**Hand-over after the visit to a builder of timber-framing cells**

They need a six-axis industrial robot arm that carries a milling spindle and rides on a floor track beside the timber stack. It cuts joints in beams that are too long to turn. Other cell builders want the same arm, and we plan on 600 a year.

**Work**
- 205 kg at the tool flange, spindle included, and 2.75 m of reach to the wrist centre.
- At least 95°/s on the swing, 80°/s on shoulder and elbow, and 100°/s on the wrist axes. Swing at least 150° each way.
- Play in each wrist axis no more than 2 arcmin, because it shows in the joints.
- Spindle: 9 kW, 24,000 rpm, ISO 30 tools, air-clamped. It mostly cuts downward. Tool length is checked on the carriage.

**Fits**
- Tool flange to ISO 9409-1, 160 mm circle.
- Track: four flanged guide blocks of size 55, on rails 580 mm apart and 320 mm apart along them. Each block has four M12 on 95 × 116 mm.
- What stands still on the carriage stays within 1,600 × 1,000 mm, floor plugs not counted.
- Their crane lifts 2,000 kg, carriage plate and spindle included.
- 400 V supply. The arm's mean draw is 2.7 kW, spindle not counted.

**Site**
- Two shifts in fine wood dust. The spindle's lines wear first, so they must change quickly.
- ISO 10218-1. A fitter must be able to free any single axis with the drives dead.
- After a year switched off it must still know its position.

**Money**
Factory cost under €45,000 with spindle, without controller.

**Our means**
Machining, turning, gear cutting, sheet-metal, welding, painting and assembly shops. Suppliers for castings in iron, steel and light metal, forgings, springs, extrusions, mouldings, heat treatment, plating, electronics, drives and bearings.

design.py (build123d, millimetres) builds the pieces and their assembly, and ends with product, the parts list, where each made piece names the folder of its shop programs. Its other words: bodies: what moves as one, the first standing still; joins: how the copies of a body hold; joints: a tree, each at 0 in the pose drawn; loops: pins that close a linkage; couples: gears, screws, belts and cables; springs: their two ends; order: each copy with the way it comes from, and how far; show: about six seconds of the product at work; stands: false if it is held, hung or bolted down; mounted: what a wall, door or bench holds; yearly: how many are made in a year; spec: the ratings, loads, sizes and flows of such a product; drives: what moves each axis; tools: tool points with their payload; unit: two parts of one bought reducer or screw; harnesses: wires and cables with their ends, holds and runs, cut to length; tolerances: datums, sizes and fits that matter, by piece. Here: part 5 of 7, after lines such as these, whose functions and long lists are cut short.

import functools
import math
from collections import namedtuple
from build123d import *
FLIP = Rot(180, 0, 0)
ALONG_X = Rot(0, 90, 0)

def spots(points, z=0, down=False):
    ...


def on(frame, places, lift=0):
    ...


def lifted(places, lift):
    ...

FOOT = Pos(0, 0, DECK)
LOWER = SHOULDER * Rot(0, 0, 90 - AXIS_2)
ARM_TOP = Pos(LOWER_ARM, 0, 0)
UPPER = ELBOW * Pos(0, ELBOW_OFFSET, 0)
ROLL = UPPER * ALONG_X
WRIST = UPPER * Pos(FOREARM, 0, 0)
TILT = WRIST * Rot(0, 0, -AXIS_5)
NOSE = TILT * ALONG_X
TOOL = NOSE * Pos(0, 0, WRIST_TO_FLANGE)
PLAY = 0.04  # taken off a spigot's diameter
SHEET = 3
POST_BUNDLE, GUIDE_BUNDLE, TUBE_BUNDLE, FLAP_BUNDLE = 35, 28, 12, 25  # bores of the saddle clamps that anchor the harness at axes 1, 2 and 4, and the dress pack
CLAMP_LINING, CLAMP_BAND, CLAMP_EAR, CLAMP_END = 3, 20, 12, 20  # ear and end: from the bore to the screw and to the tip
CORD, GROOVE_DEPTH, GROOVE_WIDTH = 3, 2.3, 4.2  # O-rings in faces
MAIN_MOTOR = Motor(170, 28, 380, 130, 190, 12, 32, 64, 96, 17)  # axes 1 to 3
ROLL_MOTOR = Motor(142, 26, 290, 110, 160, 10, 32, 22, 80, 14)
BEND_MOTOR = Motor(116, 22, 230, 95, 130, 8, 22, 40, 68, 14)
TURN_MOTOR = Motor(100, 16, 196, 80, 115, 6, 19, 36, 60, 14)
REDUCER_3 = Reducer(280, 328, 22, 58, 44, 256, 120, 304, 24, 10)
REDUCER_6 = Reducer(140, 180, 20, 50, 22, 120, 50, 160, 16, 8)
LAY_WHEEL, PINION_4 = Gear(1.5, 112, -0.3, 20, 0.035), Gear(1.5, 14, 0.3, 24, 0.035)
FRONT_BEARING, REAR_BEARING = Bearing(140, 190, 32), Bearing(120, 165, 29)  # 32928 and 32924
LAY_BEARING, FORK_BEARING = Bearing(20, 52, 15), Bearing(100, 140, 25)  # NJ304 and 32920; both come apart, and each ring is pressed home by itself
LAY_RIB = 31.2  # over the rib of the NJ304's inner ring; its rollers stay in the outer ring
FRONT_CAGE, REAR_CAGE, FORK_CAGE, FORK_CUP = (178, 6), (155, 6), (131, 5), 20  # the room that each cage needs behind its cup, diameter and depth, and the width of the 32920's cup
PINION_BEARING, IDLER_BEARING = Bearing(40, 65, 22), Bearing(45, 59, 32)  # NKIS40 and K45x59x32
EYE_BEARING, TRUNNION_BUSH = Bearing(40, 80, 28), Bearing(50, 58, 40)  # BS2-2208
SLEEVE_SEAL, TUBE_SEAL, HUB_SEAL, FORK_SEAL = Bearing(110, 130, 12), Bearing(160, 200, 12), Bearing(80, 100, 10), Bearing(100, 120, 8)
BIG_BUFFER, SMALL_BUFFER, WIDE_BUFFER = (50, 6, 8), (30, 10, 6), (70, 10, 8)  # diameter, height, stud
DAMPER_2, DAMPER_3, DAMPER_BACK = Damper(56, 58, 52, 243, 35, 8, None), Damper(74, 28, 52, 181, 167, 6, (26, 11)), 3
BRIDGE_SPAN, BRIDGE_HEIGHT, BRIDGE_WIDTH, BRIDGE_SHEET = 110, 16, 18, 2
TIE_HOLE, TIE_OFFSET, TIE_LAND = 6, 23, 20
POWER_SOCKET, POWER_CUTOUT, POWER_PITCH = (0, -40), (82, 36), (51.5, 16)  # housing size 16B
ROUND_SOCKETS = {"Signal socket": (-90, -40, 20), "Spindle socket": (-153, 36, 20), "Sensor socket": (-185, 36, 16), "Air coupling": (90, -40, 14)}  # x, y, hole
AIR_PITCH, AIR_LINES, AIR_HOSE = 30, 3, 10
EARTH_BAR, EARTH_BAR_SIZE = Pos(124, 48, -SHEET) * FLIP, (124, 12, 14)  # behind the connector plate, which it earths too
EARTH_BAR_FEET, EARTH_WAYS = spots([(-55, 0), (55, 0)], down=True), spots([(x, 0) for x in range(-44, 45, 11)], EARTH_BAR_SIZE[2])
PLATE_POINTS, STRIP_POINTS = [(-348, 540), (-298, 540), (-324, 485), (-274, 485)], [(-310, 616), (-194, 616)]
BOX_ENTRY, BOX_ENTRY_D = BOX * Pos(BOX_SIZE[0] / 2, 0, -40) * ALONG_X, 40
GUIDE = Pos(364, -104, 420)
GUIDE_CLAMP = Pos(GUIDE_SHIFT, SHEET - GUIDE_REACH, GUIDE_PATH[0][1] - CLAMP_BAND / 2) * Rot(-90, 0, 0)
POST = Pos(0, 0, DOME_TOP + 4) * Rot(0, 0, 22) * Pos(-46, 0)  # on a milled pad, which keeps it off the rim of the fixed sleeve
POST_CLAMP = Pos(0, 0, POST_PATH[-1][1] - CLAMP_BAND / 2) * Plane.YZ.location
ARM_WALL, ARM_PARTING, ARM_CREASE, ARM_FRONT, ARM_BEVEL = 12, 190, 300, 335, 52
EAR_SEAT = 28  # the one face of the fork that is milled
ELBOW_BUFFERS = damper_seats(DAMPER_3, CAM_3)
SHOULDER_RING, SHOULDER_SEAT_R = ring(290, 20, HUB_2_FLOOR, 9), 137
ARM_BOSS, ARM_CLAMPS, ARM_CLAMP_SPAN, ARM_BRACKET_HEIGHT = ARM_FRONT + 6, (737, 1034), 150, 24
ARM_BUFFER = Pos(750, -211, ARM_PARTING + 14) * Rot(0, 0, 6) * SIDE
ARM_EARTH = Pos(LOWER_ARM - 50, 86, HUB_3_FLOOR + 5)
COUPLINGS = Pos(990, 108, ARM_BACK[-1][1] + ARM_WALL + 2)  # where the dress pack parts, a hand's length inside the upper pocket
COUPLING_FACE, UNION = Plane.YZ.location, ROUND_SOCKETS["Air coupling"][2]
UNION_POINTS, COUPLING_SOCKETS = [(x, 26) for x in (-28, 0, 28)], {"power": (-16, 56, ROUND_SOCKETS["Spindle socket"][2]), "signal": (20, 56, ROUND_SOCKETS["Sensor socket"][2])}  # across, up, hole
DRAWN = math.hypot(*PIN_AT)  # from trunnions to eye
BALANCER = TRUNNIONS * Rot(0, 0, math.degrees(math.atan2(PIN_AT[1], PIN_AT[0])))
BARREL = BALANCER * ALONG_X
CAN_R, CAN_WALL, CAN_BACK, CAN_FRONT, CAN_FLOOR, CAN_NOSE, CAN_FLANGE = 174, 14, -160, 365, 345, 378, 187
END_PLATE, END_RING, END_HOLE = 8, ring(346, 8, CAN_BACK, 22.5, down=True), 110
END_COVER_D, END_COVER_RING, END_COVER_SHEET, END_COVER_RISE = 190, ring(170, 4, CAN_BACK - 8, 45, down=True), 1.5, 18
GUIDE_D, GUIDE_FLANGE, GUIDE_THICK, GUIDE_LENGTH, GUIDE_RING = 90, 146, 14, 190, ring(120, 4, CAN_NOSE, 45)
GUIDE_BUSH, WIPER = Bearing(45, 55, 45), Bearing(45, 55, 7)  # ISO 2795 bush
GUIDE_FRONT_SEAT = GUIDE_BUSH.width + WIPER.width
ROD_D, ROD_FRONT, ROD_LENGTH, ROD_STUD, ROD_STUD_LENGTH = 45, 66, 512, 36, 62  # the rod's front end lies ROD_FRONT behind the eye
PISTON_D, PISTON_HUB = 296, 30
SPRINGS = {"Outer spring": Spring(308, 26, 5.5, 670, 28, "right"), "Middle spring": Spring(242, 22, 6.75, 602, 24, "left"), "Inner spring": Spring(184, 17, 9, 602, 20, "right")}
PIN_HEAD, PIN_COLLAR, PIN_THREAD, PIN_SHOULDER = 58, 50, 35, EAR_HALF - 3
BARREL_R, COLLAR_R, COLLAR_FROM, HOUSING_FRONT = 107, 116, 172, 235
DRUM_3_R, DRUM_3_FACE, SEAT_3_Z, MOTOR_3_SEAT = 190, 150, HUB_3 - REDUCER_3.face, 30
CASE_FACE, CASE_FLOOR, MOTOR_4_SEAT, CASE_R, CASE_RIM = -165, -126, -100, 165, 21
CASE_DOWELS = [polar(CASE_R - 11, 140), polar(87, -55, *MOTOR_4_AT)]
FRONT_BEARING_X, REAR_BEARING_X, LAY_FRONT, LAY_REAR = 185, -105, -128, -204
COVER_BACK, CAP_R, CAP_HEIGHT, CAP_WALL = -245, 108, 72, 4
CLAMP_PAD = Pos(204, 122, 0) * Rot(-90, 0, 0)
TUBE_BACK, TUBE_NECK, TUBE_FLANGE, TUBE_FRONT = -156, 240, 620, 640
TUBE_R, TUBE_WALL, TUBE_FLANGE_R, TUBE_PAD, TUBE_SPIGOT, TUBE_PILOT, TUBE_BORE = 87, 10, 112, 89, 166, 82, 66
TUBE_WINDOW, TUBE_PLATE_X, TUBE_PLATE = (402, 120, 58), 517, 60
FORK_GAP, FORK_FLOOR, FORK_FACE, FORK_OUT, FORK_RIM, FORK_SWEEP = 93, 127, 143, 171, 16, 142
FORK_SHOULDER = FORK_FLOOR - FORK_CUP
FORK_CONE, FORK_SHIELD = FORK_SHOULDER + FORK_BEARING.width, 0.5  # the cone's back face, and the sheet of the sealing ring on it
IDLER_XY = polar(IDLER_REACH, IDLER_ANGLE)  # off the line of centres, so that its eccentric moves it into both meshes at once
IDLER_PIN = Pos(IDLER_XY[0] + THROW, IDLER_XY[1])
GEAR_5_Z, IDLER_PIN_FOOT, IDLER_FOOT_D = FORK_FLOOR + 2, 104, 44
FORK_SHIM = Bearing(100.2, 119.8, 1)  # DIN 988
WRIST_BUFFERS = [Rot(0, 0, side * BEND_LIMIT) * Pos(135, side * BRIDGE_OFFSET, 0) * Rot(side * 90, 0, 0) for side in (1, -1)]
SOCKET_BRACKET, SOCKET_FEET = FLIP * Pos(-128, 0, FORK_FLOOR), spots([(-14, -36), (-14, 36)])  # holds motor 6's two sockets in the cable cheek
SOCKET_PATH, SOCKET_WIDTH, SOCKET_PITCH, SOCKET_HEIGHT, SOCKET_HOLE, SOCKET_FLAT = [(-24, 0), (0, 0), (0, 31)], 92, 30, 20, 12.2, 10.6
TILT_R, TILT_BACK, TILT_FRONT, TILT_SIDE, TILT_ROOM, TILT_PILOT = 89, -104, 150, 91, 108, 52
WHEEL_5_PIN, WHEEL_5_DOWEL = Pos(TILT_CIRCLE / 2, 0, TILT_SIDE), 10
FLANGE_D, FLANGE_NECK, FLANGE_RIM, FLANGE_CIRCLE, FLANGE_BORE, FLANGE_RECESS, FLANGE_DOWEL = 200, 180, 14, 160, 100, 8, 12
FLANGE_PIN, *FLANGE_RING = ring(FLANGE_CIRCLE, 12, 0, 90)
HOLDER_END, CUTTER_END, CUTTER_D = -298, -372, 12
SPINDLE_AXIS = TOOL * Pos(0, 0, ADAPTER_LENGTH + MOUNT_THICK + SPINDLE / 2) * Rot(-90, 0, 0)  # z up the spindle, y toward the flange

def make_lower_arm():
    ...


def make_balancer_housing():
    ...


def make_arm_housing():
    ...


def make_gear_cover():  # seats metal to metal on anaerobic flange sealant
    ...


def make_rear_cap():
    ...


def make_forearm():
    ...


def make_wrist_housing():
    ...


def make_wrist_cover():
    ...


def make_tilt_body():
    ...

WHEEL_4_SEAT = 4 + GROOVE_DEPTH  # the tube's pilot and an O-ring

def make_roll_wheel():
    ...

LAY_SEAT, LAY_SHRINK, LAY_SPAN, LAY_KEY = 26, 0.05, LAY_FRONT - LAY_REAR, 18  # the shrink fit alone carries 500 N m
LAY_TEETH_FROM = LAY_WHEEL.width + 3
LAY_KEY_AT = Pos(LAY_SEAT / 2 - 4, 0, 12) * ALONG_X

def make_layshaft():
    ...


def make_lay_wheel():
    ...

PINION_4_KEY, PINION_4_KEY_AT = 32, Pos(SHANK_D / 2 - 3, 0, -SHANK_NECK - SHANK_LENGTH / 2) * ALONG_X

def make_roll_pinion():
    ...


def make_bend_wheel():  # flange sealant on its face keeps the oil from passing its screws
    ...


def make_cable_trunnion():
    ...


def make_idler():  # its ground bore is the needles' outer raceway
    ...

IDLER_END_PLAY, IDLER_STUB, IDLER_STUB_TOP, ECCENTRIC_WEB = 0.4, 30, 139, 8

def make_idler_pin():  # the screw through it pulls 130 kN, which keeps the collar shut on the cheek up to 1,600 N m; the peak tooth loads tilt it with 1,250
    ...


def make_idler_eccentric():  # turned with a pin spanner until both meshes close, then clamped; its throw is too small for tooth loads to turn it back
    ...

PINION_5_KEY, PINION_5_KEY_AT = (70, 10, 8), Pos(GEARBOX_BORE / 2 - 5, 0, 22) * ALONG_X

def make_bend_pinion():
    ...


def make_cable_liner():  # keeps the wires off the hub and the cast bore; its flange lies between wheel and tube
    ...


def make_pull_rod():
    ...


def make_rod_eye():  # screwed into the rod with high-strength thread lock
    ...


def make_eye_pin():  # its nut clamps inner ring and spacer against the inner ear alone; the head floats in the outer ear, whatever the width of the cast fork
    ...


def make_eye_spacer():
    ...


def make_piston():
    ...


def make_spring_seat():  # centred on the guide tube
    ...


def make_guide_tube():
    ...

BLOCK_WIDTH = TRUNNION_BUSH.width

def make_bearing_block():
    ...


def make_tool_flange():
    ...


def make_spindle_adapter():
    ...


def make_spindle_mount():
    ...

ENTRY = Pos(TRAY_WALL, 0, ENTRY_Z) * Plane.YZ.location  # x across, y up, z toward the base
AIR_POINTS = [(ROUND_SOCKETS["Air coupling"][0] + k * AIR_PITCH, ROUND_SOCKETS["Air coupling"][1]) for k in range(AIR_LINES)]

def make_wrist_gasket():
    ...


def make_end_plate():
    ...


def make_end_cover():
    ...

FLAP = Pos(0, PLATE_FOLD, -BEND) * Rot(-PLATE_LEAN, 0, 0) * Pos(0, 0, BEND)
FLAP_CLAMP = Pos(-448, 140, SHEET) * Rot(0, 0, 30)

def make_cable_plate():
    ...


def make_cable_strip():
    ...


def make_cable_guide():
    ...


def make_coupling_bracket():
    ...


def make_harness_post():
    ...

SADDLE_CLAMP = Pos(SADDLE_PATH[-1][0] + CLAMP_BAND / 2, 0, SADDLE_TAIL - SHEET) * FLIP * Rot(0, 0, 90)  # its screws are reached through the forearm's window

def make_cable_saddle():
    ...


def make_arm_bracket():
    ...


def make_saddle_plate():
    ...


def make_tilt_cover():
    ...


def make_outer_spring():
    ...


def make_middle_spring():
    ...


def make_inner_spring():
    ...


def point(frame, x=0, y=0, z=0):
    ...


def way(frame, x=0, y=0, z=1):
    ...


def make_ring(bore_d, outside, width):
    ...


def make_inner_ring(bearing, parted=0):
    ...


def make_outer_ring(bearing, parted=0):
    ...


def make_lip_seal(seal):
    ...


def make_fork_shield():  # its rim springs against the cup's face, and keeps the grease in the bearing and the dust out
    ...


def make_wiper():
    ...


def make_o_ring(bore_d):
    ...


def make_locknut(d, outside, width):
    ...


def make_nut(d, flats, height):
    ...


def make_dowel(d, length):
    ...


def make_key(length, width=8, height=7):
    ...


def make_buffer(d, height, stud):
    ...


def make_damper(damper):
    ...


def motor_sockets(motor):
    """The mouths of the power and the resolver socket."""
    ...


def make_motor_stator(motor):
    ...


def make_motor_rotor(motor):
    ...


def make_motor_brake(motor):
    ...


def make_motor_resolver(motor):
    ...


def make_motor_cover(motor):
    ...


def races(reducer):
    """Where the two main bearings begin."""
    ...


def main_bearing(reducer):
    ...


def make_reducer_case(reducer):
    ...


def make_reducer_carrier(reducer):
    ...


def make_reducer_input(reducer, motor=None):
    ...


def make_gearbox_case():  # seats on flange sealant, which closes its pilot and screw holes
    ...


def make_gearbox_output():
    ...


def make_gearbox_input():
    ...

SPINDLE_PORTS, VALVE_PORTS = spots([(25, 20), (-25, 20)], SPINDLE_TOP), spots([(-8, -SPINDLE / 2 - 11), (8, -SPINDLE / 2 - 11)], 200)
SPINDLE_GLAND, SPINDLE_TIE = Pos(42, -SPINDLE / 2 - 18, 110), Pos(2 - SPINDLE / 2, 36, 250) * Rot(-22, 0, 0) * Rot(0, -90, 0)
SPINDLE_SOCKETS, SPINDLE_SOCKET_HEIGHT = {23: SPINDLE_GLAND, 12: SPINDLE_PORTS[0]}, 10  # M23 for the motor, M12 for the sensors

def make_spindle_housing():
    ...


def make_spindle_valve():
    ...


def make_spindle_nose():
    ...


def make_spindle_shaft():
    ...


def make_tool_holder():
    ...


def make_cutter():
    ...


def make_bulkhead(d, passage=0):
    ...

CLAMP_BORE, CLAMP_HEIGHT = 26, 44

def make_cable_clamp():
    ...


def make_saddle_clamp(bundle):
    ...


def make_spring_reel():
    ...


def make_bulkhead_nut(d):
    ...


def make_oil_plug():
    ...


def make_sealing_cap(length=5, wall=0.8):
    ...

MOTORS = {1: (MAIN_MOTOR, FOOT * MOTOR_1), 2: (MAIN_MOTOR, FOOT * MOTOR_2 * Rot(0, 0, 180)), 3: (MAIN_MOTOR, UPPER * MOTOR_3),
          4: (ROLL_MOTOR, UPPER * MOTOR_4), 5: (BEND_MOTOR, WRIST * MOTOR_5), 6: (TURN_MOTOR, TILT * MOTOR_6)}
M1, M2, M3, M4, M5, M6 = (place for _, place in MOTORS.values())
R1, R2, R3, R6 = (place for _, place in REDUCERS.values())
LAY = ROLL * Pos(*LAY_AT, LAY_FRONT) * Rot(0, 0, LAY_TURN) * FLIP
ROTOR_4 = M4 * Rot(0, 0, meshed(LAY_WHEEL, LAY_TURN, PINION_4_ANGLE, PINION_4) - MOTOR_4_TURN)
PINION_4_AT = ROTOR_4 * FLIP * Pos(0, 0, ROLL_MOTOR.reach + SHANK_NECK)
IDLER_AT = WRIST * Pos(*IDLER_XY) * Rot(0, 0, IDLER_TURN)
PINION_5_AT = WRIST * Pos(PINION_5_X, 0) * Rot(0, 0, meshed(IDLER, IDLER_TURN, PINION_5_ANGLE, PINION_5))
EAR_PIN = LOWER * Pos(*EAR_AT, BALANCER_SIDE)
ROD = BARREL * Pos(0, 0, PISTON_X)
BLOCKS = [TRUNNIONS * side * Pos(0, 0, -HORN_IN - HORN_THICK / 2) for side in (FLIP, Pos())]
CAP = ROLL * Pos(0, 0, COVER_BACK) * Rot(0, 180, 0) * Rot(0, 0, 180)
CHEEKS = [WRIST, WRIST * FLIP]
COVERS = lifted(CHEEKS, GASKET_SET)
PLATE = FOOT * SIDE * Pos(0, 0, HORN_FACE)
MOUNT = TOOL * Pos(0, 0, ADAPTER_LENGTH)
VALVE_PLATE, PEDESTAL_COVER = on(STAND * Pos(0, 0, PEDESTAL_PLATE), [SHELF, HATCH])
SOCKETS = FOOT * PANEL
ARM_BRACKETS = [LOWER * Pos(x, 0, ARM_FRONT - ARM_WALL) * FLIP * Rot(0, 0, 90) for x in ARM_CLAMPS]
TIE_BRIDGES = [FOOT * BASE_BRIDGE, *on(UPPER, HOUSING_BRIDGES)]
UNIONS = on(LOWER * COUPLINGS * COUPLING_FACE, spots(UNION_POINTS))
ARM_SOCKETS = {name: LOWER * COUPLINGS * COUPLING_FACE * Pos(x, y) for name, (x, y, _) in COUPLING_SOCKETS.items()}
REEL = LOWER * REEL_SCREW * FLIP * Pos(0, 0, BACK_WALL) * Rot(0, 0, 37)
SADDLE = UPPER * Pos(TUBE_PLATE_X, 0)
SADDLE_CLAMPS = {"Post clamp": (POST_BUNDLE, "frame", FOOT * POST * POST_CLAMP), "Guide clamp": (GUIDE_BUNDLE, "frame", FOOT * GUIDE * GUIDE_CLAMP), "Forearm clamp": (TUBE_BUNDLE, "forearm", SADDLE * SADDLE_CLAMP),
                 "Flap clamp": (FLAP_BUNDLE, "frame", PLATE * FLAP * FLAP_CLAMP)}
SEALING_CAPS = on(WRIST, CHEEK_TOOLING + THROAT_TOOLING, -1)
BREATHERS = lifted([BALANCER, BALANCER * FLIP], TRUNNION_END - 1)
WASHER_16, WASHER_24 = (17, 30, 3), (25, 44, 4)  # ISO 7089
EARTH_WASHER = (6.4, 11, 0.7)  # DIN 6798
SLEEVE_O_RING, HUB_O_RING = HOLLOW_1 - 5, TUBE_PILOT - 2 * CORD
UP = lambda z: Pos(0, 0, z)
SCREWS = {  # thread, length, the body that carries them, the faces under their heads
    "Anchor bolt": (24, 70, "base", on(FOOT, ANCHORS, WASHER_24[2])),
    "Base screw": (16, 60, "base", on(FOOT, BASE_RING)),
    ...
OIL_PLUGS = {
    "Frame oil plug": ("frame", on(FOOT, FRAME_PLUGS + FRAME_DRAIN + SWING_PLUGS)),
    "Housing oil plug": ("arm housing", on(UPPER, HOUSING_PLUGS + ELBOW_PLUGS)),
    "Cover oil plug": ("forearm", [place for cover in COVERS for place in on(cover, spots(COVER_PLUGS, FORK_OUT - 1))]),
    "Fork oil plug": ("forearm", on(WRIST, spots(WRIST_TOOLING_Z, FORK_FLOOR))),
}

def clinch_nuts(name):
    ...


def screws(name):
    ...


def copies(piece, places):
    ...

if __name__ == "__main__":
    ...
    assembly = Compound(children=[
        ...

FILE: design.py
        FOOT * GUIDE * make_cable_guide(),  # Cable guide-1
        FOOT * POST * make_harness_post(),  # Harness post-1
        FOOT * POST * POST_CLAMP * make_saddle_clamp(POST_BUNDLE),  # Post clamp-1
        FOOT * GUIDE * GUIDE_CLAMP * make_saddle_clamp(GUIDE_BUNDLE),  # Guide clamp-1
        PLATE * FLAP * FLAP_CLAMP * make_saddle_clamp(FLAP_BUNDLE),  # Flap clamp-1
        PLATE * make_cable_plate(),  # Cable plate-1
        PLATE * UP(SHEET) * make_cable_strip(),  # Cable strip-1
        PLATE * Pos(*STRIP_POINTS[1]) * FLIP * make_nut(8, 13, 6.8),  # Strip nut-1
        LOWER * make_lower_arm(),  # Lower arm-1
        *copies(make_ring(*WASHER_16), on(LOWER, SHOULDER_RING)),  # Shoulder washer
        *copies(make_arm_bracket(), ARM_BRACKETS),  # Arm cable bracket
        LOWER * COUPLINGS * make_coupling_bracket(),  # Coupling bracket-1
        LOWER * ARM_BUFFER * make_buffer(*WIDE_BUFFER),  # Arm buffer-1
        ARM_SOCKETS["power"] * make_bulkhead(COUPLING_SOCKETS["power"][2]),  # Arm power socket-1
        ARM_SOCKETS["power"] * UP(-SHEET) * FLIP * make_bulkhead_nut(COUPLING_SOCKETS["power"][2]),  # Arm power socket nut-1
        ARM_SOCKETS["signal"] * make_bulkhead(COUPLING_SOCKETS["signal"][2]),  # Arm signal socket-1
        ARM_SOCKETS["signal"] * UP(-SHEET) * FLIP * make_bulkhead_nut(COUPLING_SOCKETS["signal"][2]),  # Arm signal socket nut-1
        *copies(make_bulkhead(UNION, 5), UNIONS),  # Hose union
        *copies(make_bulkhead_nut(UNION), [place * UP(-SHEET) * FLIP for place in UNIONS]),  # Hose union nut
        REEL * make_spring_reel(),  # Spring reel-1
        LOWER * ARM_EARTH * make_ring(*EARTH_WASHER),  # Arm earth washer-1
        *copies(make_bearing_block(), BLOCKS),  # Bearing block
        *copies(make_ring(*TRUNNION_BUSH), lifted(BLOCKS, -BLOCK_WIDTH / 2)),  # Trunnion bush
        BALANCER * make_balancer_housing(),  # Balancer housing-1
        BARREL * UP(CAN_BACK) * FLIP * make_end_plate(),  # End plate-1
        BARREL * UP(CAN_BACK - END_PLATE - END_COVER_RISE) * make_end_cover(),  # End cover-1
        BARREL * UP(CAN_NOSE) * make_guide_tube(),  # Guide tube-1
        *copies(make_ring(*GUIDE_BUSH), [BARREL * UP(CAN_NOSE + z) for z in (GUIDE_THICK - GUIDE_FRONT_SEAT, -GUIDE_LENGTH)]),  # Guide ring
        BARREL * UP(CAN_NOSE + GUIDE_THICK - WIPER.width) * make_wiper(),  # Rod wiper-1
        *copies(make_oil_plug(), BREATHERS),  # Breather
        BARREL * UP(CAN_FLOOR) * FLIP * make_spring_seat(),  # Spring seat-1
        ROD * make_pull_rod(),  # Pull rod-1
        ROD * make_piston(),  # Piston-1
        ROD * UP(-PISTON_HUB) * FLIP * make_nut(ROD_STUD, 55, 29),  # Piston nut-1
        ROD * UP(-SPRINGS["Outer spring"].seat) * make_outer_spring(),  # Outer spring-1
        ROD * UP(-SPRINGS["Middle spring"].seat) * make_middle_spring(),  # Middle spring-1
        ROD * UP(-SPRINGS["Inner spring"].seat) * make_inner_spring(),  # Inner spring-1
        BALANCER * Pos(DRAWN, 0) * make_rod_eye(),  # Rod eye-1
        EAR_PIN * UP(-EYE_BEARING.width / 2) * make_inner_ring(EYE_BEARING),  # Eye bearing inner ring-1
        EAR_PIN * UP(-EYE_BEARING.width / 2) * make_outer_ring(EYE_BEARING),  # Eye bearing outer ring-1
        EAR_PIN * UP(-EAR_SEAT) * make_eye_spacer(),  # Eye spacer-1
        EAR_PIN * make_eye_pin(),  # Eye pin-1
        EAR_PIN * FLIP * UP(PIN_SHOULDER) * make_locknut(PIN_THREAD, 52, 8),  # Eye locknut-1
        R3 * make_reducer_case(REDUCER_3),  # Reducer 3 case-1
        LOWER * ARM_TOP * UP(SEAT_3_Z) * make_reducer_carrier(REDUCER_3),  # Reducer 3 carrier-1
        R3 * make_reducer_input(REDUCER_3, MAIN_MOTOR),  # Reducer 3 input-1
        *copies(make_ring(*main_bearing(REDUCER_3)), [R3 * UP(z) for z in races(REDUCER_3)]),  # Reducer 3 main bearing
        R3 * UP(GROOVE_DEPTH / 2) * make_o_ring(REDUCER_3.case),  # Reducer 3 O-ring-1
        UPPER * make_arm_housing(),  # Arm housing-1
        M3 * make_motor_stator(MAIN_MOTOR),  # Motor 3 stator-1
        M3 * make_motor_rotor(MAIN_MOTOR),  # Motor 3 rotor-1
        M3 * make_motor_brake(MAIN_MOTOR),  # Motor 3 brake-1
        M3 * make_motor_resolver(MAIN_MOTOR),  # Motor 3 resolver-1
        M3 * make_motor_cover(MAIN_MOTOR),  # Motor 3 cover-1
        M3 * UP(GROOVE_DEPTH / 2) * make_o_ring(MAIN_MOTOR.spigot),  # Motor 3 O-ring-1
        *copies(make_damper(DAMPER_3), on(LOWER * ARM_TOP, ELBOW_BUFFERS)),  # Elbow buffer
        UPPER * CLAMP_PAD * make_cable_clamp(),  # Cable clamp-1
        M4 * make_motor_stator(ROLL_MOTOR),  # Motor 4 stator-1
        ROTOR_4 * make_motor_rotor(ROLL_MOTOR),  # Motor 4 rotor-1
        M4 * make_motor_brake(ROLL_MOTOR),  # Motor 4 brake-1
        M4 * make_motor_resolver(ROLL_MOTOR),  # Motor 4 resolver-1
        M4 * make_motor_cover(ROLL_MOTOR),  # Motor 4 cover-1
        M4 * UP(GROOVE_DEPTH / 2) * make_o_ring(ROLL_MOTOR.spigot),  # Motor 4 O-ring-1
        PINION_4_AT * make_roll_pinion(),  # Roll pinion-1
        PINION_4_AT * PINION_4_KEY_AT * make_key(PINION_4_KEY, 5, 5),  # Roll pinion key-1
        LAY * make_layshaft(),  # Layshaft-1
        LAY * LAY_KEY_AT * make_key(LAY_KEY),  # Layshaft key-1
        LAY * UP(LAY_TEETH_FROM - LAY_WHEEL.width) * make_lay_wheel(),  # Lay wheel-1
        *copies(make_inner_ring(LAY_BEARING, LAY_RIB), [LAY * UP(-LAY_BEARING.width), LAY * UP(LAY_SPAN)]),  # Layshaft bearing inner ring
        *copies(make_outer_ring(LAY_BEARING, LAY_RIB), [LAY * UP(-LAY_BEARING.width), LAY * UP(LAY_SPAN)]),  # Layshaft bearing outer ring
        ROLL * UP(TUBE_BACK) * FLIP * make_roll_wheel(),  # Roll wheel-1
        ROLL * UP(TUBE_BACK - WHEEL_4_SEAT + GROOVE_DEPTH / 2) * make_o_ring(HUB_O_RING),  # Hub O-ring-1
        ROLL * make_cable_liner(),  # Cable liner-1
        *copies(make_dowel(8, 20), on(ROLL, spots(CASE_DOWELS, CASE_FACE - 8))),  # Gear cover dowel
        ROLL * make_gear_cover(),  # Gear cover-1
        ROLL * UP(COVER_BACK + 2) * make_lip_seal(HUB_SEAL),  # Hub seal-1
        CAP * make_rear_cap(),  # Rear cap-1
        ROLL * UP(FRONT_BEARING_X) * make_inner_ring(FRONT_BEARING),  # Front bearing inner ring-1
        ROLL * UP(FRONT_BEARING_X) * make_outer_ring(FRONT_BEARING),  # Front bearing outer ring-1
        ROLL * UP(REAR_BEARING_X) * make_inner_ring(REAR_BEARING),  # Rear bearing inner ring-1
        ROLL * UP(REAR_BEARING_X) * make_outer_ring(REAR_BEARING),  # Rear bearing outer ring-1
        ROLL * UP(REAR_BEARING_X) * FLIP * make_locknut(REAR_BEARING.bore, 145, 20),  # Forearm locknut-1
        ROLL * UP(HOUSING_FRONT) * FLIP * make_lip_seal(TUBE_SEAL),  # Forearm seal-1
        UPPER * make_forearm(),  # Forearm tube-1
        UPPER * Pos(TUBE_PLATE_X, 0, TUBE_PAD) * make_saddle_plate(),  # Saddle plate-1
        SADDLE * make_cable_saddle(),  # Cable saddle-1
        SADDLE * SADDLE_CLAMP * make_saddle_clamp(TUBE_BUNDLE),  # Forearm clamp-1
        WRIST * make_wrist_housing(),  # Wrist housing-1
        *copies(make_sealing_cap(), SEALING_CAPS),  # Sealing cap
        M5 * make_motor_stator(BEND_MOTOR),  # Motor 5 stator-1
        M5 * make_motor_rotor(BEND_MOTOR),  # Motor 5 rotor-1
        M5 * make_motor_brake(BEND_MOTOR),  # Motor 5 brake-1
        M5 * make_motor_resolver(BEND_MOTOR),  # Motor 5 resolver-1
        M5 * make_motor_cover(BEND_MOTOR),  # Motor 5 cover-1
        M5 * UP(GROOVE_DEPTH / 2) * make_o_ring(BEND_MOTOR.spigot),  # Motor 5 O-ring-1
        WRIST * make_gearbox_case(),  # Angle gearbox case-1
        M5 * make_gearbox_input(),  # Angle gearbox input-1
        PINION_5_AT * make_gearbox_output(),  # Angle gearbox output-1
        PINION_5_AT * make_bend_pinion(),  # Bend pinion-1
        PINION_5_AT * PINION_5_KEY_AT * make_key(*PINION_5_KEY),  # Bend pinion key-1
        PINION_5_AT * UP(FORK_FLOOR - PINION_BEARING.width) * make_inner_ring(PINION_BEARING),  # Pinion bearing inner ring-1
        PINION_5_AT * UP(FORK_FLOOR - PINION_BEARING.width) * make_outer_ring(PINION_BEARING),  # Pinion bearing outer ring-1
        WRIST * IDLER_PIN * make_idler_pin(),  # Idler pin-1
        WRIST * Pos(*IDLER_XY) * make_idler_eccentric(),  # Idler eccentric-1
        IDLER_AT * UP(GEAR_5_Z + IDLER_END_PLAY / 2) * make_ring(IDLER_BEARING.bore + PLAY, *IDLER_BEARING[1:]),  # Idler needle bearing-1
        IDLER_AT * UP(GEAR_5_Z + IDLER_END_PLAY / 2) * make_idler(),  # Idler gear-1
        TILT * WHEEL_5_PIN * UP(-12) * make_dowel(WHEEL_5_DOWEL, 24),  # Bend wheel dowel-1
        TILT * FLIP * UP(FORK_CONE) * make_fork_shield(),  # Fork sealing ring-1
        TILT * FLIP * UP(FORK_CONE + FORK_SHIELD) * make_ring(*FORK_SHIM),  # Fork shim-1
        TILT * make_bend_wheel(),  # Bend wheel-1
        TILT * FLIP * make_cable_trunnion(),  # Cable trunnion-1
        *copies(make_inner_ring(FORK_BEARING), lifted(CHEEKS, FORK_SHOULDER)),  # Fork bearing inner ring
        *copies(make_outer_ring(FORK_BEARING._replace(width=FORK_CUP)), lifted(CHEEKS, FORK_SHOULDER)),  # Fork bearing outer ring
        *copies(make_lip_seal(FORK_SEAL), lifted(CHEEKS, FORK_GAP)),  # Fork seal
        *copies(make_wrist_gasket(), lifted(CHEEKS, FORK_FACE)),  # Wrist gasket

        *copies(make_wrist_cover(), COVERS),  # Wrist cover
        *copies(make_buffer(*SMALL_BUFFER), on(WRIST, WRIST_BUFFERS)),  # Wrist buffer
        TILT * make_tilt_body(),  # Tilt body-1
        NOSE * UP(TILT_BACK) * FLIP * make_tilt_cover(),  # Tilt cover-1
        M6 * make_motor_stator(TURN_MOTOR),  # Motor 6 stator-1
        M6 * make_motor_rotor(TURN_MOTOR),  # Motor 6 rotor-1
        M6 * make_motor_brake(TURN_MOTOR),  # Motor 6 brake-1
        M6 * make_motor_resolver(TURN_MOTOR),  # Motor 6 resolver-1
        M6 * make_motor_cover(TURN_MOTOR),  # Motor 6 cover-1
        M6 * UP(GROOVE_DEPTH / 2) * make_o_ring(TURN_MOTOR.spigot),  # Motor 6 O-ring-1
        R6 * make_reducer_case(REDUCER_6),  # Reducer 6 case-1
        R6 * make_reducer_carrier(REDUCER_6),  # Reducer 6 carrier-1
        R6 * make_reducer_input(REDUCER_6, TURN_MOTOR),  # Reducer 6 input-1
        *copies(make_ring(*main_bearing(REDUCER_6)), [R6 * UP(z) for z in races(REDUCER_6)]),  # Reducer 6 main bearing
        R6 * UP(GROOVE_DEPTH / 2) * make_o_ring(REDUCER_6.case),  # Reducer 6 O-ring-1
        TOOL * make_tool_flange(),  # Tool flange-1
        TOOL * FLANGE_PIN * UP(-14) * make_dowel(FLANGE_DOWEL, 24),  # Flange dowel-1
        TOOL * make_spindle_adapter(),  # Spindle adapter-1
        MOUNT * make_spindle_mount(),  # Spindle mount-1
        SPINDLE_AXIS * make_spindle_housing(),  # Spindle housing-1
        SPINDLE_AXIS * make_spindle_nose(),  # Spindle nose-1
        SPINDLE_AXIS * make_spindle_shaft(),  # Spindle shaft-1
        SPINDLE_AXIS * make_spindle_valve(),  # Spindle valve-1
        SPINDLE_AXIS * make_tool_holder(),  # Tool holder-1
        SPINDLE_AXIS * UP(CUTTER_END) * make_cutter(),  # Cutter-1
        *copies(make_oil_plug(), OIL_PLUGS["Frame oil plug"][1]),  # Frame oil plug
        *copies(make_oil_plug(), OIL_PLUGS["Housing oil plug"][1]),  # Housing oil plug
        *copies(make_oil_plug(), OIL_PLUGS["Cover oil plug"][1]),  # Cover oil plug
        *copies(make_oil_plug(), OIL_PLUGS["Fork oil plug"][1]),  # Fork oil plug
        *clinch_nuts("Socket nut"),  # Socket nut
        *clinch_nuts("Guard nut"),  # Guard nut
        *clinch_nuts("Hood nut"),  # Hood nut
        *clinch_nuts("Bracket nut"),  # Bracket nut
        *clinch_nuts("Coupling bracket nut"),  # Coupling bracket nut
        *clinch_nuts("Saddle nut"),  # Saddle nut
        *screws("Anchor bolt"),  # Anchor bolt
        *screws("Base screw"),  # Base screw
        *screws("Sleeve screw"),  # Sleeve screw
        *screws("Base bridge screw"),  # Base bridge screw
        *screws("Earth screw"),  # Earth screw
        *screws("Sync plate screw"),  # Sync plate screw
        *screws("Hood screw"),  # Hood screw
        *screws("Connector plate screw"),  # Connector plate screw
        *screws("Power socket screw"),  # Power socket screw
        *screws("Guard screw"),  # Guard screw
        *screws("Brake board screw"),  # Brake board screw
        *screws("Pedestal screw"),  # Pedestal screw
        *screws("Pedestal cover screw"),  # Pedestal cover screw
        *screws("Valve plate screw"),  # Valve plate screw
        *screws("Reducer 1 screw"),  # Reducer 1 screw
        *screws("Stop pin screw"),  # Stop pin screw
        *screws("Centre gear screw"),  # Centre gear screw
        *screws("Motor 1 screw"),  # Motor 1 screw
        *screws("Reducer 2 screw"),  # Reducer 2 screw
        *screws("Motor 2 screw"),  # Motor 2 screw
        *screws("Shoulder buffer screw"),  # Shoulder buffer screw
        *screws("Elbow buffer screw"),  # Elbow buffer screw
        *screws("Bearing block screw"),  # Bearing block screw
        *screws("Cable plate screw"),  # Cable plate screw
        *screws("Cable guide screw"),  # Cable guide screw
        *screws("Box cover screw"),  # Box cover screw
        *screws("Measurement board screw"),  # Measurement board screw
        *screws("Battery screw"),  # Battery screw
        *screws("Shoulder screw"),  # Shoulder screw
        *screws("Elbow screw"),  # Elbow screw
        *screws("Arm bracket screw"),  # Arm bracket screw
        *screws("Reel screw"),  # Reel screw
        *screws("Arm earth screw"),  # Arm earth screw
        *screws("End plate screw"),  # End plate screw
        *screws("End cover screw"),  # End cover screw
        *screws("Guide tube screw"),  # Guide tube screw
        *screws("Reducer 3 screw"),  # Reducer 3 screw
        *screws("Motor 3 screw"),  # Motor 3 screw
        *screws("Motor 4 screw"),  # Motor 4 screw
        *screws("Gear cover screw"),  # Gear cover screw
        *screws("Rear cap screw"),  # Rear cap screw
        *screws("Harness post screw"),  # Harness post screw
        *screws("Post clamp screw"),  # Post clamp screw
        *screws("Guide clamp screw"),  # Guide clamp screw
        *screws("Flap clamp screw"),  # Flap clamp screw
        *screws("Forearm clamp screw"),  # Forearm clamp screw
        *screws("Coupling bracket screw"),  # Coupling bracket screw
        *screws("Earth bar screw"),  # Earth bar screw
        *screws("Housing bridge screw"),  # Housing bridge screw
        *screws("Socket bracket screw"),  # Socket bracket screw
        *screws("Cable clamp screw"),  # Cable clamp screw
        *screws("Roll wheel screw"),  # Roll wheel screw
        *screws("Wrist screw"),  # Wrist screw
        *screws("Saddle screw"),  # Saddle screw
        *screws("Gearbox screw"),  # Gearbox screw
        *screws("Eccentric screw"),  # Eccentric screw
        *screws("Motor 5 screw"),  # Motor 5 screw
        *screws("Wrist cover screw"),  # Wrist cover screw
        *screws("Bend wheel screw"),  # Bend wheel screw
        *screws("Trunnion screw"),  # Trunnion screw
        *screws("Tilt cover screw"),  # Tilt cover screw
        *screws("Motor 6 screw"),  # Motor 6 screw
        *screws("Reducer 6 screw"),  # Reducer 6 screw
        *screws("Tool flange screw"),  # Tool flange screw
        *screws("Adapter screw"),  # Adapter screw
        *screws("Mount screw"),  # Mount screw
        *screws("Spindle screw"),  # Spindle screw
    ])


# ================================================================ wiring
# The controller stands in a cabinet of its own, with the fuses of every rail and a 7 Ah battery that keeps up the brake buttons' 24 V, but not the release line. Its stop button and guard chain cut the drives and the release line, and the brakes close.
# Motors 1 to 6: 400 V from six servo drives, by the power socket and one screened cable each. Wires and plugs carry the motors' rated
# 18 / 21.5 / 18 / 6.5 / 5 / 4 A without end, and twice that for the second or two of a peak.
# The arm's cables are of torsion grade. Axis 4 twists 620 mm by up to 480 degrees a metre: there the jackets of motors 5 and 6 have ended,
# and their PTFE cores (good for 1,230) run loose in a braid, beside the resolvers' thin screened pairs (573 or more).
# Earth: from the power socket's leading earth contact to the earth bar, and from there a core to each motor and a wire each to the base and the lower arm. The spindle has a core of its own.
# Brakes 1 to 6: 24 V 4 A and the release line, by the power socket to the brake release board, and one pair each from there.
# Resolvers and thermistors 1 to 6: screened twisted pairs to the measurement board, which earths their drain wires.
# Measurement board: 24 V 0.3 A and RS-422 by the signal socket; its 3.6 V battery keeps exciting the resolvers and counting turns, on 1 mA for 23 months.
# Spindle: 400 V 17 A from its inverter, 24 V sensors and clamp valve, and three air lines, by the dress pack. Its wrist stretch unplugs in the lower arm and at the spindle.
MOTOR_AMPS, MOTOR_MM2 = dict(zip(MOTORS, (18, 21.5, 18, 6.5, 5, 4))), dict(zip(MOTORS, (4, 6, 4, 1.5, 0.75, 0.75)))
BRAKE_AMPS = dict(zip(MOTORS, (0.8, 0.8, 0.8, 0.6, 0.5, 0.5)))
BUS_NETS = ["+24V", "TX_P", "TX_N", "GND", "RX_P", "RX_N"]
COLOURS = ["white", "brown", "green", "yellow", "grey", "pink", "blue", "red", "black"]  # DIN 47100
PHASES = {"U": "black", "V": "brown", "W": "grey", "PE": "green-yellow"}
PHASE_PINS, BRAKE_PINS = (1, 2, 6, 3), (4, 5)  # servo power plug, 5 + PE: place 3 is the leading earth contact
M12_PHASE_PINS = (1, 2, 3, 6)  # M-coded M12 (IEC 61076-2-111): place 6 is the leading earth contact
SPINDLE_NETS = ["+24V", "GND", "CLAMPED", "EMPTY", "STILL", "HOT", "UNCLAMP", "BUTTON"]
WRIST_MOTORS = (5, 6)


def resolver_nets(n):
    return ["EXC_P", "EXC_N", f"SIN{n}_P", f"SIN{n}_N", f"COS{n}_P", f"COS{n}_N", f"PTC{n}", "GND", "SCREEN"]


def end(copy, by, mouth, **more):
    return {"on": copy, "by": by, "at": point(mouth), "out": way(mouth), "row": way(mouth, 1, 0, 0), **more}


def beyond(x, y, z, out=(1, 0, 0)):
    return {"by": "open", "at": [x, y, z], "out": list(out)}


def hold(frame, at, along, **by):
    return {**by, "at": point(frame, *at), "along": way(frame, *along)}


def clamped(name, along=1):
    bundle, _, place = SADDLE_CLAMPS[name]
    return hold(place, (0, 0, bundle / 2 + CLAMP_LINING), (0, along, 0), by=f"{name}-1", after=f"{name}-1")


def led(frame, *points):
    return [point(frame, *p) for p in points]


def cable(kind, start, stop, cores):
    return {"kind": kind, "from": start, "to": stop, "cores": [[net, str(a), str(b), colour, amps] for net, a, b, colour, amps in cores]}


def signal_cable(kind, start, stop, nets, amps=0.05):
    return cable(kind, start, stop, [(net, k, k, COLOURS[k - 1], amps) for k, net in enumerate(nets, 1)])


def phase_cores(name, first, second, amps):
    return [("PE", a, b, colour, 0) if phase == "PE" else (f"{phase}{name}", a, b, colour, amps) for a, b, (phase, colour) in zip(first, second, PHASES.items())]


def brake_cores(n, first, second):
    return [(net, a, b, colour, BRAKE_AMPS[n]) for net, a, b, colour in zip((f"BRAKE{n}", "GND"), first, second, ("red", "blue"))]


def single_wires(kind, start, stop, cores):
    return [[net, f"{start}.{a}", f"{stop}.{b}", f"{kind} {colour}", amps] for net, a, b, colour, amps in cores]


def resolver_pairs(n, start, stop):
    """Each pair has its own screen; their drains share the last pin."""
    return [{**cable(f"{len(pins)}x0.08 screened PTFE robot cable", start, stop, [(resolver_nets(n)[k - 1], k, k, COLOURS[k - 1], 0.05) for k in pins]), "d": 2.2} for pins in ((1, 2), (3, 4), (5, 6), (7, 8, 9))]


def motor_ends(n):
    """The plugs for a motor; motor 6 has leads of fine wire, which end in the wrist's cheek."""
    motor, place = MOTORS[n]
    if n == 6:
        return {name: {"on": "Socket bracket-1", "by": plug, "at": point(joint), "out": way(joint, -1, 0, 0), "row": way(joint, 0, 1, 0)} for name, (plug, joint, _) in INLINE_PLUGS.items()}
    plugs = ("M17 6", "M17 9") if n == 5 else ("M23 6" if n == 4 else "M40 6", "M23 9")
    return {f"{name}{n}": end(f"Motor {n} {'stator' if n == 4 else 'cover'}-1", plug, place * mouth) for name, plug, mouth in zip(("motor", "resolver"), plugs, motor_sockets(motor))}


def core_numbers(n):
    """Of a motor's four power cores and two brake cores, where their jackets end."""
    return range(6 * n - 5, 6 * n - 1), (6 * n - 1, 6 * n)


def motor_cables(n):
    power, brake = core_numbers(n)
    stop, power_pins, brake_pins = ("roll", power, brake) if n in WRIST_MOTORS else (f"motor{n}", PHASE_PINS, BRAKE_PINS)
    return [cable(f"4x{MOTOR_MM2[n]} screened {'PTFE ' * (n in WRIST_MOTORS)}torsion robot cable", "inlet", stop, phase_cores(n, power, power_pins, MOTOR_AMPS[n])),
            cable(f"2x0.5 {'PTFE ' * (n in WRIST_MOTORS)}torsion robot cable", "brakes", stop, brake_cores(n, (n + 6, n), brake_pins)),
            *(resolver_pairs(n, f"input{n}", f"resolver{n}") if n in WRIST_MOTORS else [signal_cable("9x0.14 screened torsion robot cable", f"input{n}", f"resolver{n}", resolver_nets(n))])]


def motor_wires(n):
    """The cores beyond the jackets: in the hood, and for the wrist's motors from axis 4 on."""
    (power, brake), kind = core_numbers(n), f"{MOTOR_MM2[n]} mm2 {'PTFE' if n in WRIST_MOTORS else 'flex'} 600 V"
    *phases, earth = phase_cores(n, (3 * n - 2, 3 * n - 1, 3 * n, n), power, MOTOR_AMPS[n])
    wrist = (single_wires(kind, "roll", f"motor{n}", phase_cores(n, power, M12_PHASE_PINS if n == 6 else PHASE_PINS, MOTOR_AMPS[n]))
             + single_wires("0.5 mm2 PTFE 600 V", "roll", f"motor{n}", brake_cores(n, brake, BRAKE_PINS)))
    return single_wires(kind, f"power{n}" if n <= 3 else "power", "inlet", phases) + single_wires(kind, "bar", "inlet", [earth]) + wrist * (n in WRIST_MOTORS)


def spindle_lines(power, signal, air):
    """Each argument names the two ends of its lines."""
    return [*({"kind": "blue PU hose", "d": AIR_HOSE, "from": f"{air[0]}{k + 1}", "to": f"{air[1]}{k + 1}"} for k in range(AIR_LINES)),
            cable("orange 4x2.5 screened robot cable", *power, phase_cores("S", PHASE_PINS, PHASE_PINS, 17)), signal_cable("green 8x0.25 screened robot cable", *signal, SPINDLE_NETS, 0.3)]


def coupling_ends(mouth, *kinds):
    """The cable and hose ends on one side of the coupling bracket."""
    return {**{name: end(f"Arm {name} socket-1", kind, place * mouth, **({"pitch": pitch} if kind == "solder" else {})) for (name, place), kind, pitch in zip(ARM_SOCKETS.items(), kinds, (4, 1.6))},
            **{f"union{k}": end(f"Hose union-{k}", "fitting", place * mouth) for k, place in enumerate(UNIONS, 1)}}


def motor_6_lead(title, name, mouth, pitch, **conductors):
    """Half a turn round axis 5, then in through the hollow trunnion."""
    plug, joint, side = INLINE_PLUGS[name]
    coil = [(x, side * y, z) for x, y, z in ((-60, 36, -149), (10, 75, -148), (70, 55, -148), (60, 14, -152), (12, 9, -140), (0, 8, -100))]
    return {"name": title, "after": "Socket bracket screw-1", "runs": [{"via": ["plug", 385, *led(WRIST, *coil), "motor"], "cover": "braid"}],
            "ends": {"plug": {"on": "Socket bracket-1", "by": plug, "at": point(joint), "out": way(joint, 1, 0, 0), "row": way(joint, 0, 1, 0), "mates": f"Robot harness.{name}"},
                     "motor": end("Motor 6 stator-1", "lead", M6 * mouth, pitch=pitch)}, **conductors}


def lead(name, start, stop, length, points, kind, d, **more):
    """One ready-made cable or hose."""
    return {"name": name, "ends": {"a": start, "b": stop}, "runs": [["a", length, *points, "b"]], "cables": [{"kind": kind, "d": d, "from": "a", "to": "b", **more}]}


def socket_mouth(xy, inside=True, height=22):
    return SOCKETS * (Pos(*xy[:2], -14) * FLIP if inside else Pos(*xy[:2], height))


def unit_mouth(at, x, y, angle, z=-36):
    """A port on the rim of a unit on the valve plate; it looks along the angle."""
    return VALVE_PLATE * Pos(at[0] + x, at[1] + y, z) * Rot(0, 0, angle) * ALONG_X


ARM_TIE = ARM_FRONT - ARM_WALL - ARM_BRACKET_HEIGHT - SHEET - 16
INLINE_PLUGS = {name: (plug, WRIST * Pos(SOCKET_BRACKET.position + (-BRIDGE_SHEET / 2, side * SOCKET_PITCH / 2, -SOCKET_HEIGHT)), side) for name, plug, side in (("motor6", "M12 power 6", 1), ("resolver6", "M12 12", -1))}  # sealed and screened; the power plug is M-coded, 630 V, with a leading earth
SWING_LOOP = [(-190, 90, 50), (-60, 210, 40), (110, 220, 40), (210, 110, 45), (140, 20, 62), (10, 12, 130), (-22, 12, 300)]  # half a turn round axis 1 inside the base, which winds up and shares its twist
POLES = {k + 1: socket_mouth(POWER_SOCKET) * Pos(8.5 * (k // 3 - 4), 9 * (k % 3 - 1)) for k in range(22)}  # of the power socket; 1 to 9 are the 40 A poles
POLE_GROUPS = {**{f"power{n}": range(3 * n - 2, 3 * n + 1) for n in (1, 2, 3)}, "power": range(10, 23)}  # each main motor's cores run apart, to stay cool
ROBOT_HARNESS = {
    "name": "Robot harness", "after": "Cable clamp-1",
    "ends": {
        **{name: end("Power socket-1", "ferrule", POLES[poles[len(poles) // 2]], pins={str(k): point(POLES[k]) for k in poles}) for name, poles in POLE_GROUPS.items()},
        "bar": end("Earth bar-1", "ferrule", SOCKETS * EARTH_BAR * UP(EARTH_BAR_SIZE[2]), pins={str(k): point(place) for k, place in enumerate(on(SOCKETS * EARTH_BAR, EARTH_WAYS[1:]), 1)}),
        "inlet": hold(FOOT * ENTRY, (TIE_OFFSET, 0, -31), (0, 0, 1), by="strip"), "roll": hold(TIE_BRIDGES[2], (-30, 0, 27), (-1, 0, 0), by="strip", body="arm housing"),
        "signal": end("Signal socket-1", "solder", socket_mouth(ROUND_SOCKETS["Signal socket"]), pitch=2.5),
        "earth": {"on": "Earth screw-1", "by": "ring M6", "at": point(SCREWS["Earth screw"][-1][0]), "out": [-1, 0, 0], "after": "Earth screw-1"},
        "bond": {"on": "Arm earth screw-1", "by": "ring M6", "at": point(SCREWS["Arm earth screw"][-1][0]), "out": way(LOWER, -1, 0, 0), "after": "Arm earth screw-1"},
        "supply": {"board": "Brake release board-1", "ref": "J1"}, "brakes": {"board": "Brake release board-1", "ref": "J2"},
        "bus": {"board": "Measurement board-1", "ref": "J7"},
        **{f"input{n}": {"board": "Measurement board-1", "ref": f"J{n}", "keyed": "numbered labels and stepped lengths"} for n in MOTORS},
        **{name: plug for n in MOTORS for name, plug in motor_ends(n).items()},
    },
    "holds": {
        "hood": hold(FOOT * ENTRY, (TIE_OFFSET, 0, -1), (0, 0, 1), by="Entry grommet-1"),
        "base": hold(FOOT, (-300, TIE_OFFSET, 73), (1, 0, 0), tie="Tie bridge-1"),
        "post": clamped("Post clamp"),
        "fork": hold(FOOT, (-23, -9, 470), (0.05, 0.05, 1)),
        "column": hold(FOOT, (20, 100, 570), (0.3, 1, 0.3)),
        "box": hold(FOOT * BOX_ENTRY, (0, 0, -6), (0, 0, -1), by="Grommet-1"),
        "behind": hold(FOOT, (70, 195, 650), (0.5, 0.4, 0.75)),
        "guide": clamped("Guide clamp", -1),
        **{f"arm{k}": hold(LOWER, (x, TIE_OFFSET, ARM_TIE), (1, 0, 0), tie=f"Arm cable bracket-{k}") for k, x in enumerate(ARM_CLAMPS, 1)},
        "collar": hold(UPPER * CLAMP_PAD, (0, 0, CLAMP_HEIGHT / 2), (0, 1, 0), by="Cable clamp-1"),
        "housing": hold(UPPER, (230, 100, -120), (0.2, -0.7, -0.7)),
        "elbow": hold(UPPER, (215, -100, -110), (-0.6, -0.75, 0.3)),
        "drum": hold(TIE_BRIDGES[1], (0, 0, 28), (-1, 0, 0), tie="Tie bridge-2"),
        "heel": hold(TIE_BRIDGES[2], (0, 0, 27), (-1, 0, 0), tie="Tie bridge-3"),
        "tube": clamped("Forearm clamp", -1),
        "cheek": hold(WRIST, (-222, 0, -130), (1, 0, -0.55)),
    },
    "runs": [
        # service loops: the connector plate draws out 200 mm, and is wired there
        *({"via": [name, 380 + 10 * k, *led(FOOT, (-550 + 8 * k, 45 - 13 * k, 58), (-545 + 12 * k, 100, 35), (-500, 160, 22 + 11 * k), (-460, 110, 24 + 11 * k), (-450, 45, 45 + 6 * k)), "inlet"], "cover": "ties"} for k, name in enumerate(POLE_GROUPS)),
        {"via": ["bar", 420, *led(FOOT, (-530, -135, 152), (-495, -178, 170), (-440, -160, 176), (-440, -60, 168), (-448, 10, 110)), "inlet"], "cover": "ties"}, ["inlet", 30, "hood"],
        ["signal", 430, *led(FOOT, (-535, 105, 66), (-520, 170, 80), (-465, 195, 85), (-420, 150, 85), (-420, 60, 80)), "hood"],
        {"via": ["supply", 430, *led(FOOT, (-520, 60, 150), (-500, -20, 178), (-440, 0, 180), (-420, 40, 130)), "hood"], "cover": "sleeve"},
        {"via": ["brakes", 430, *led(FOOT, (-520, 20, 115), (-490, 100, 115), (-440, 140, 125), (-415, 80, 120)), "hood"], "cover": "ties"},
        ["earth", 150, *led(FOOT, (-350, 70, 95)), "base"], ["arm2", 232, "bond"],
        ["hood", 82, "base"], {"via": ["base", 1200, *led(FOOT, *SWING_LOOP), "post"], "cover": "braid"},
        {"via": ["post", 20, "fork", 165, "column"], "cover": "ties"}, ["column", 140, "box", 185, "bus"], *(["box", length, f"input{n}"] for n, length in zip(MOTORS, (162, 152, 147, 146, 152, 162))),
        ["post", 260, "motor1"], ["column", 135, "resolver1"], ["column", 138, "behind", 250, "motor2"], ["behind", 290, "resolver2"],
        {"via": ["fork", 702, *led(FOOT, (60, 40, 548), (190, 35, 500), (250, -70, 458), (285, -220, 462)), "guide", 1070, *led(FOOT, (295, -280, 780)), *led(LOWER, (300, 0, 270)), "arm1", 300, "arm2",
                 810, *led(LOWER, (1170, 44, 266)), [-365, -270, 1860], [-325, -250, 1990], [-215, -160, 2105], "collar"], "cover": "twisted"},
        {"via": ["collar", 140, "housing", 215, "elbow", 200, "drum", 180, "heel"], "cover": "ties"},
        ["heel", 30, "roll"], {"via": ["roll", 1145, *led(UPPER, (-170, -285, 0), (-280, -170, 0), (-280, -40, 0), (-200, 0, 0), (100, 0, 0)), "tube"], "cover": "braid"},
        {"via": ["tube", 588, *led(WRIST, (-680, 0, -30), (-600, 0, -64), (-490, 0, -73), (-365, 0, -76), (-290, 0, -76), (-255, 0, -98)), "cheek"], "cover": "braid"},
        ["housing", 305, *led(UPPER, (190, 80, -255)), "motor4"], ["housing", 320, *led(UPPER, (190, 70, -290)), "resolver4"], ["elbow", 175, "motor3"], ["elbow", 215, "resolver3"],
        {"via": ["tube", 295, *led(UPPER, (420, -45, 5), (450, -30, -45), (470, 40, -15)), "motor5"], "cover": "braid"},
        {"via": ["tube", 295, *led(UPPER, (420, 45, 10), (455, 45, -30), (480, -20, -25)), "resolver5"], "cover": "braid"},  # slack to plug motor 5 in front of the tube's mouth
        ["cheek", 55, "motor6"], ["cheek", 61, "resolver6"],
    ],
    "wires": [["+24V", "power.19", "supply.3", "0.75 mm2 red", 4], ["RELEASE", "power.20", "supply.4", "0.75 mm2 orange", 4], ["GND", "power.21", "supply.1", "0.75 mm2 blue", 2],
              ["GND", "power.22", "supply.2", "0.75 mm2 blue", 2], ["PE", "bar.7", "earth.1", "6 mm2 green-yellow"], ["PE", "bar.8", "bond.1", "4 mm2 flex green-yellow"],
              *(one for n in MOTORS for one in motor_wires(n))],
    "cables": [signal_cable("6x0.25 screened torsion robot cable", "signal", "bus", BUS_NETS, 0.3), *(one for n in MOTORS for one in motor_cables(n))],
}
AIR_PORTS = [end("Spindle housing-1", "fitting", SPINDLE_AXIS * SPINDLE_PORTS[1]), *(end("Spindle valve-1", "fitting", port) for port in on(SPINDLE_AXIS, VALVE_PORTS))]
SERVICE_LOOP = [(930, -50, 275), (800, -65, 225), (620, 0, 185), (420, -15, 160), (365, -105, 170), (440, -190, 190), (800, -150, 220), (1040, -110, 230), (1160, -50, 255)]  # hangs in the lower arm, and pays out as the wrist rolls
DRESS_PACK = {
    "name": "Spindle dress pack", "after": "Strip nut-1",
    "ends": {
        "inverter": end("Spindle socket-1", "solder", socket_mouth(ROUND_SOCKETS["Spindle socket"]), pitch=4), "inputs": end("Sensor socket-1", "solder", socket_mouth(ROUND_SOCKETS["Sensor socket"]), pitch=1.6),
        **{f"air{k}": end(f"Air coupling-{k}", "fitting", socket_mouth(xy)) for k, xy in enumerate(AIR_POINTS, 1)}, **coupling_ends(UP(-14) * FLIP, "solder", "solder"),
    },
    "holds": {
        "hood": hold(FOOT * ENTRY, (-TIE_OFFSET, 0, -1), (0, 0, 1), by="Entry grommet-1"),
        "base": hold(FOOT, (-300, -TIE_OFFSET, 78), (1, 0, 0), tie="Tie bridge-1"),
        "flap": clamped("Flap clamp", -1),
        "strip": hold(PLATE, (-12, 720, -9), (1, 0, 0), tie="Cable strip-1"),
        "arm1": hold(LOWER, (ARM_CLAMPS[0], -TIE_OFFSET, ARM_TIE + 2), (1, 0, 0), tie="Arm cable bracket-1"),
    },
    "runs": [  # with service loops in the hood, like the robot's harness
        ["inverter", 470, *led(FOOT, (-510, 130, 160), (-510, 30, 165), (-500, -70, 150), (-460, -70, 95)), "hood"], ["inputs", 480, *led(FOOT, (-500, 185, 165), (-440, 130, 178), (-470, 30, 150), (-460, -20, 100)), "hood"],
        *([f"air{k + 1}", 420 + 10 * k, *led(FOOT, (-480, -95 - 30 * k, 35), (-425, -105 - 30 * k, 75), (-460, -105 - 25 * k, 135 - 8 * k), (-505, -70 - 20 * k, 110), (-465, -35 - 8 * k, 70)), "hood"] for k in range(AIR_LINES)),
        ["hood", 83, "base"],
        {"via": ["base", 1830, *led(FOOT, (-120, -22, 75), (10, -18, 150), (22, -14, 400), (26, 10, 700), (-40, 50, 850), (-220, 30, 810), (-430, -90, 890), (-510, -270, 910)), "flap",
                 490, [-340, -430, 815], [-183, -440, 775], "strip", 1340, [141, -425, 678], [276, -400, 650], [379, -350, 766], [344, -290, 902], *led(LOWER, (300, -50, 270)), "arm1"], "cover": "ties"},
        *(["arm1", length, *led(LOWER, (830, 30, 245)), name] for name, length in (("power", 275), ("signal", 305), ("union1", 278), ("union2", 294), ("union3", 312))),
    ],
    "cables": spindle_lines(("inverter", "power"), ("inputs", "signal"), ("air", "union")),
}
WRIST_PACK = {
    "name": "Wrist dress pack", "after": "Tool holder-1",
    "ends": {
        **coupling_ends(UP(22), "M23 6", "M12 8"), **{f"port{k}": port for k, port in enumerate(AIR_PORTS, 1)},
        "motor": end("Spindle housing-1", "M23 6", SPINDLE_AXIS * SPINDLE_SOCKETS[23] * UP(SPINDLE_SOCKET_HEIGHT)),
        "sensors": end("Spindle housing-1", "M12 8", SPINDLE_AXIS * SPINDLE_SOCKETS[12] * UP(SPINDLE_SOCKET_HEIGHT), exit=way(TOOL)),
    },
    "holds": {
        "arm2": hold(LOWER, (ARM_CLAMPS[1], -TIE_OFFSET, ARM_TIE + 2), (-1, 0, 0), tie="Arm cable bracket-2"),
        "spindle": hold(SPINDLE_AXIS * SPINDLE_TIE, (0, 0, 18), (0, -1, 0), tie="Spindle housing-1"),
    },
    "runs": [
        *([name, length, *led(LOWER, (1120, 85, 228), (1145, 30, 232), (1110, -18, 268)), "arm2"] for name, length in (("power", 275), ("signal", 310), ("union1", 305), ("union2", 325), ("union3", 345))),
        {"via": ["arm2", 3340, *led(LOWER, *SERVICE_LOOP), [-266, -312, 1865], [-160, -322, 1885], [261, -310, 1778], [513, -290, 1761], [800, -250, 1807], [1048, -150, 1915], "spindle"], "cover": "ties"},
        ["spindle", 310, [1280, -80, 2049], [1325, -20, 2050], [1312, 36, 1998], "motor"], ["spindle", 290, [1280, -88, 2043], [1325, -35, 2060], [1290, 22, 2066], "sensors"],
        ["spindle", 250, [1255, -80, 2058], [1252, -45, 2103], [1212, -28, 2093], "port1"], ["spindle", 235, [1275, -80, 2033], [1305, -35, 2021], "port2"], ["spindle", 270, [1285, -84, 2033], [1320, -25, 2025], "port3"],
    ],
    "cables": spindle_lines(("power", "motor"), ("signal", "sensors"), ("union", "port")),
}
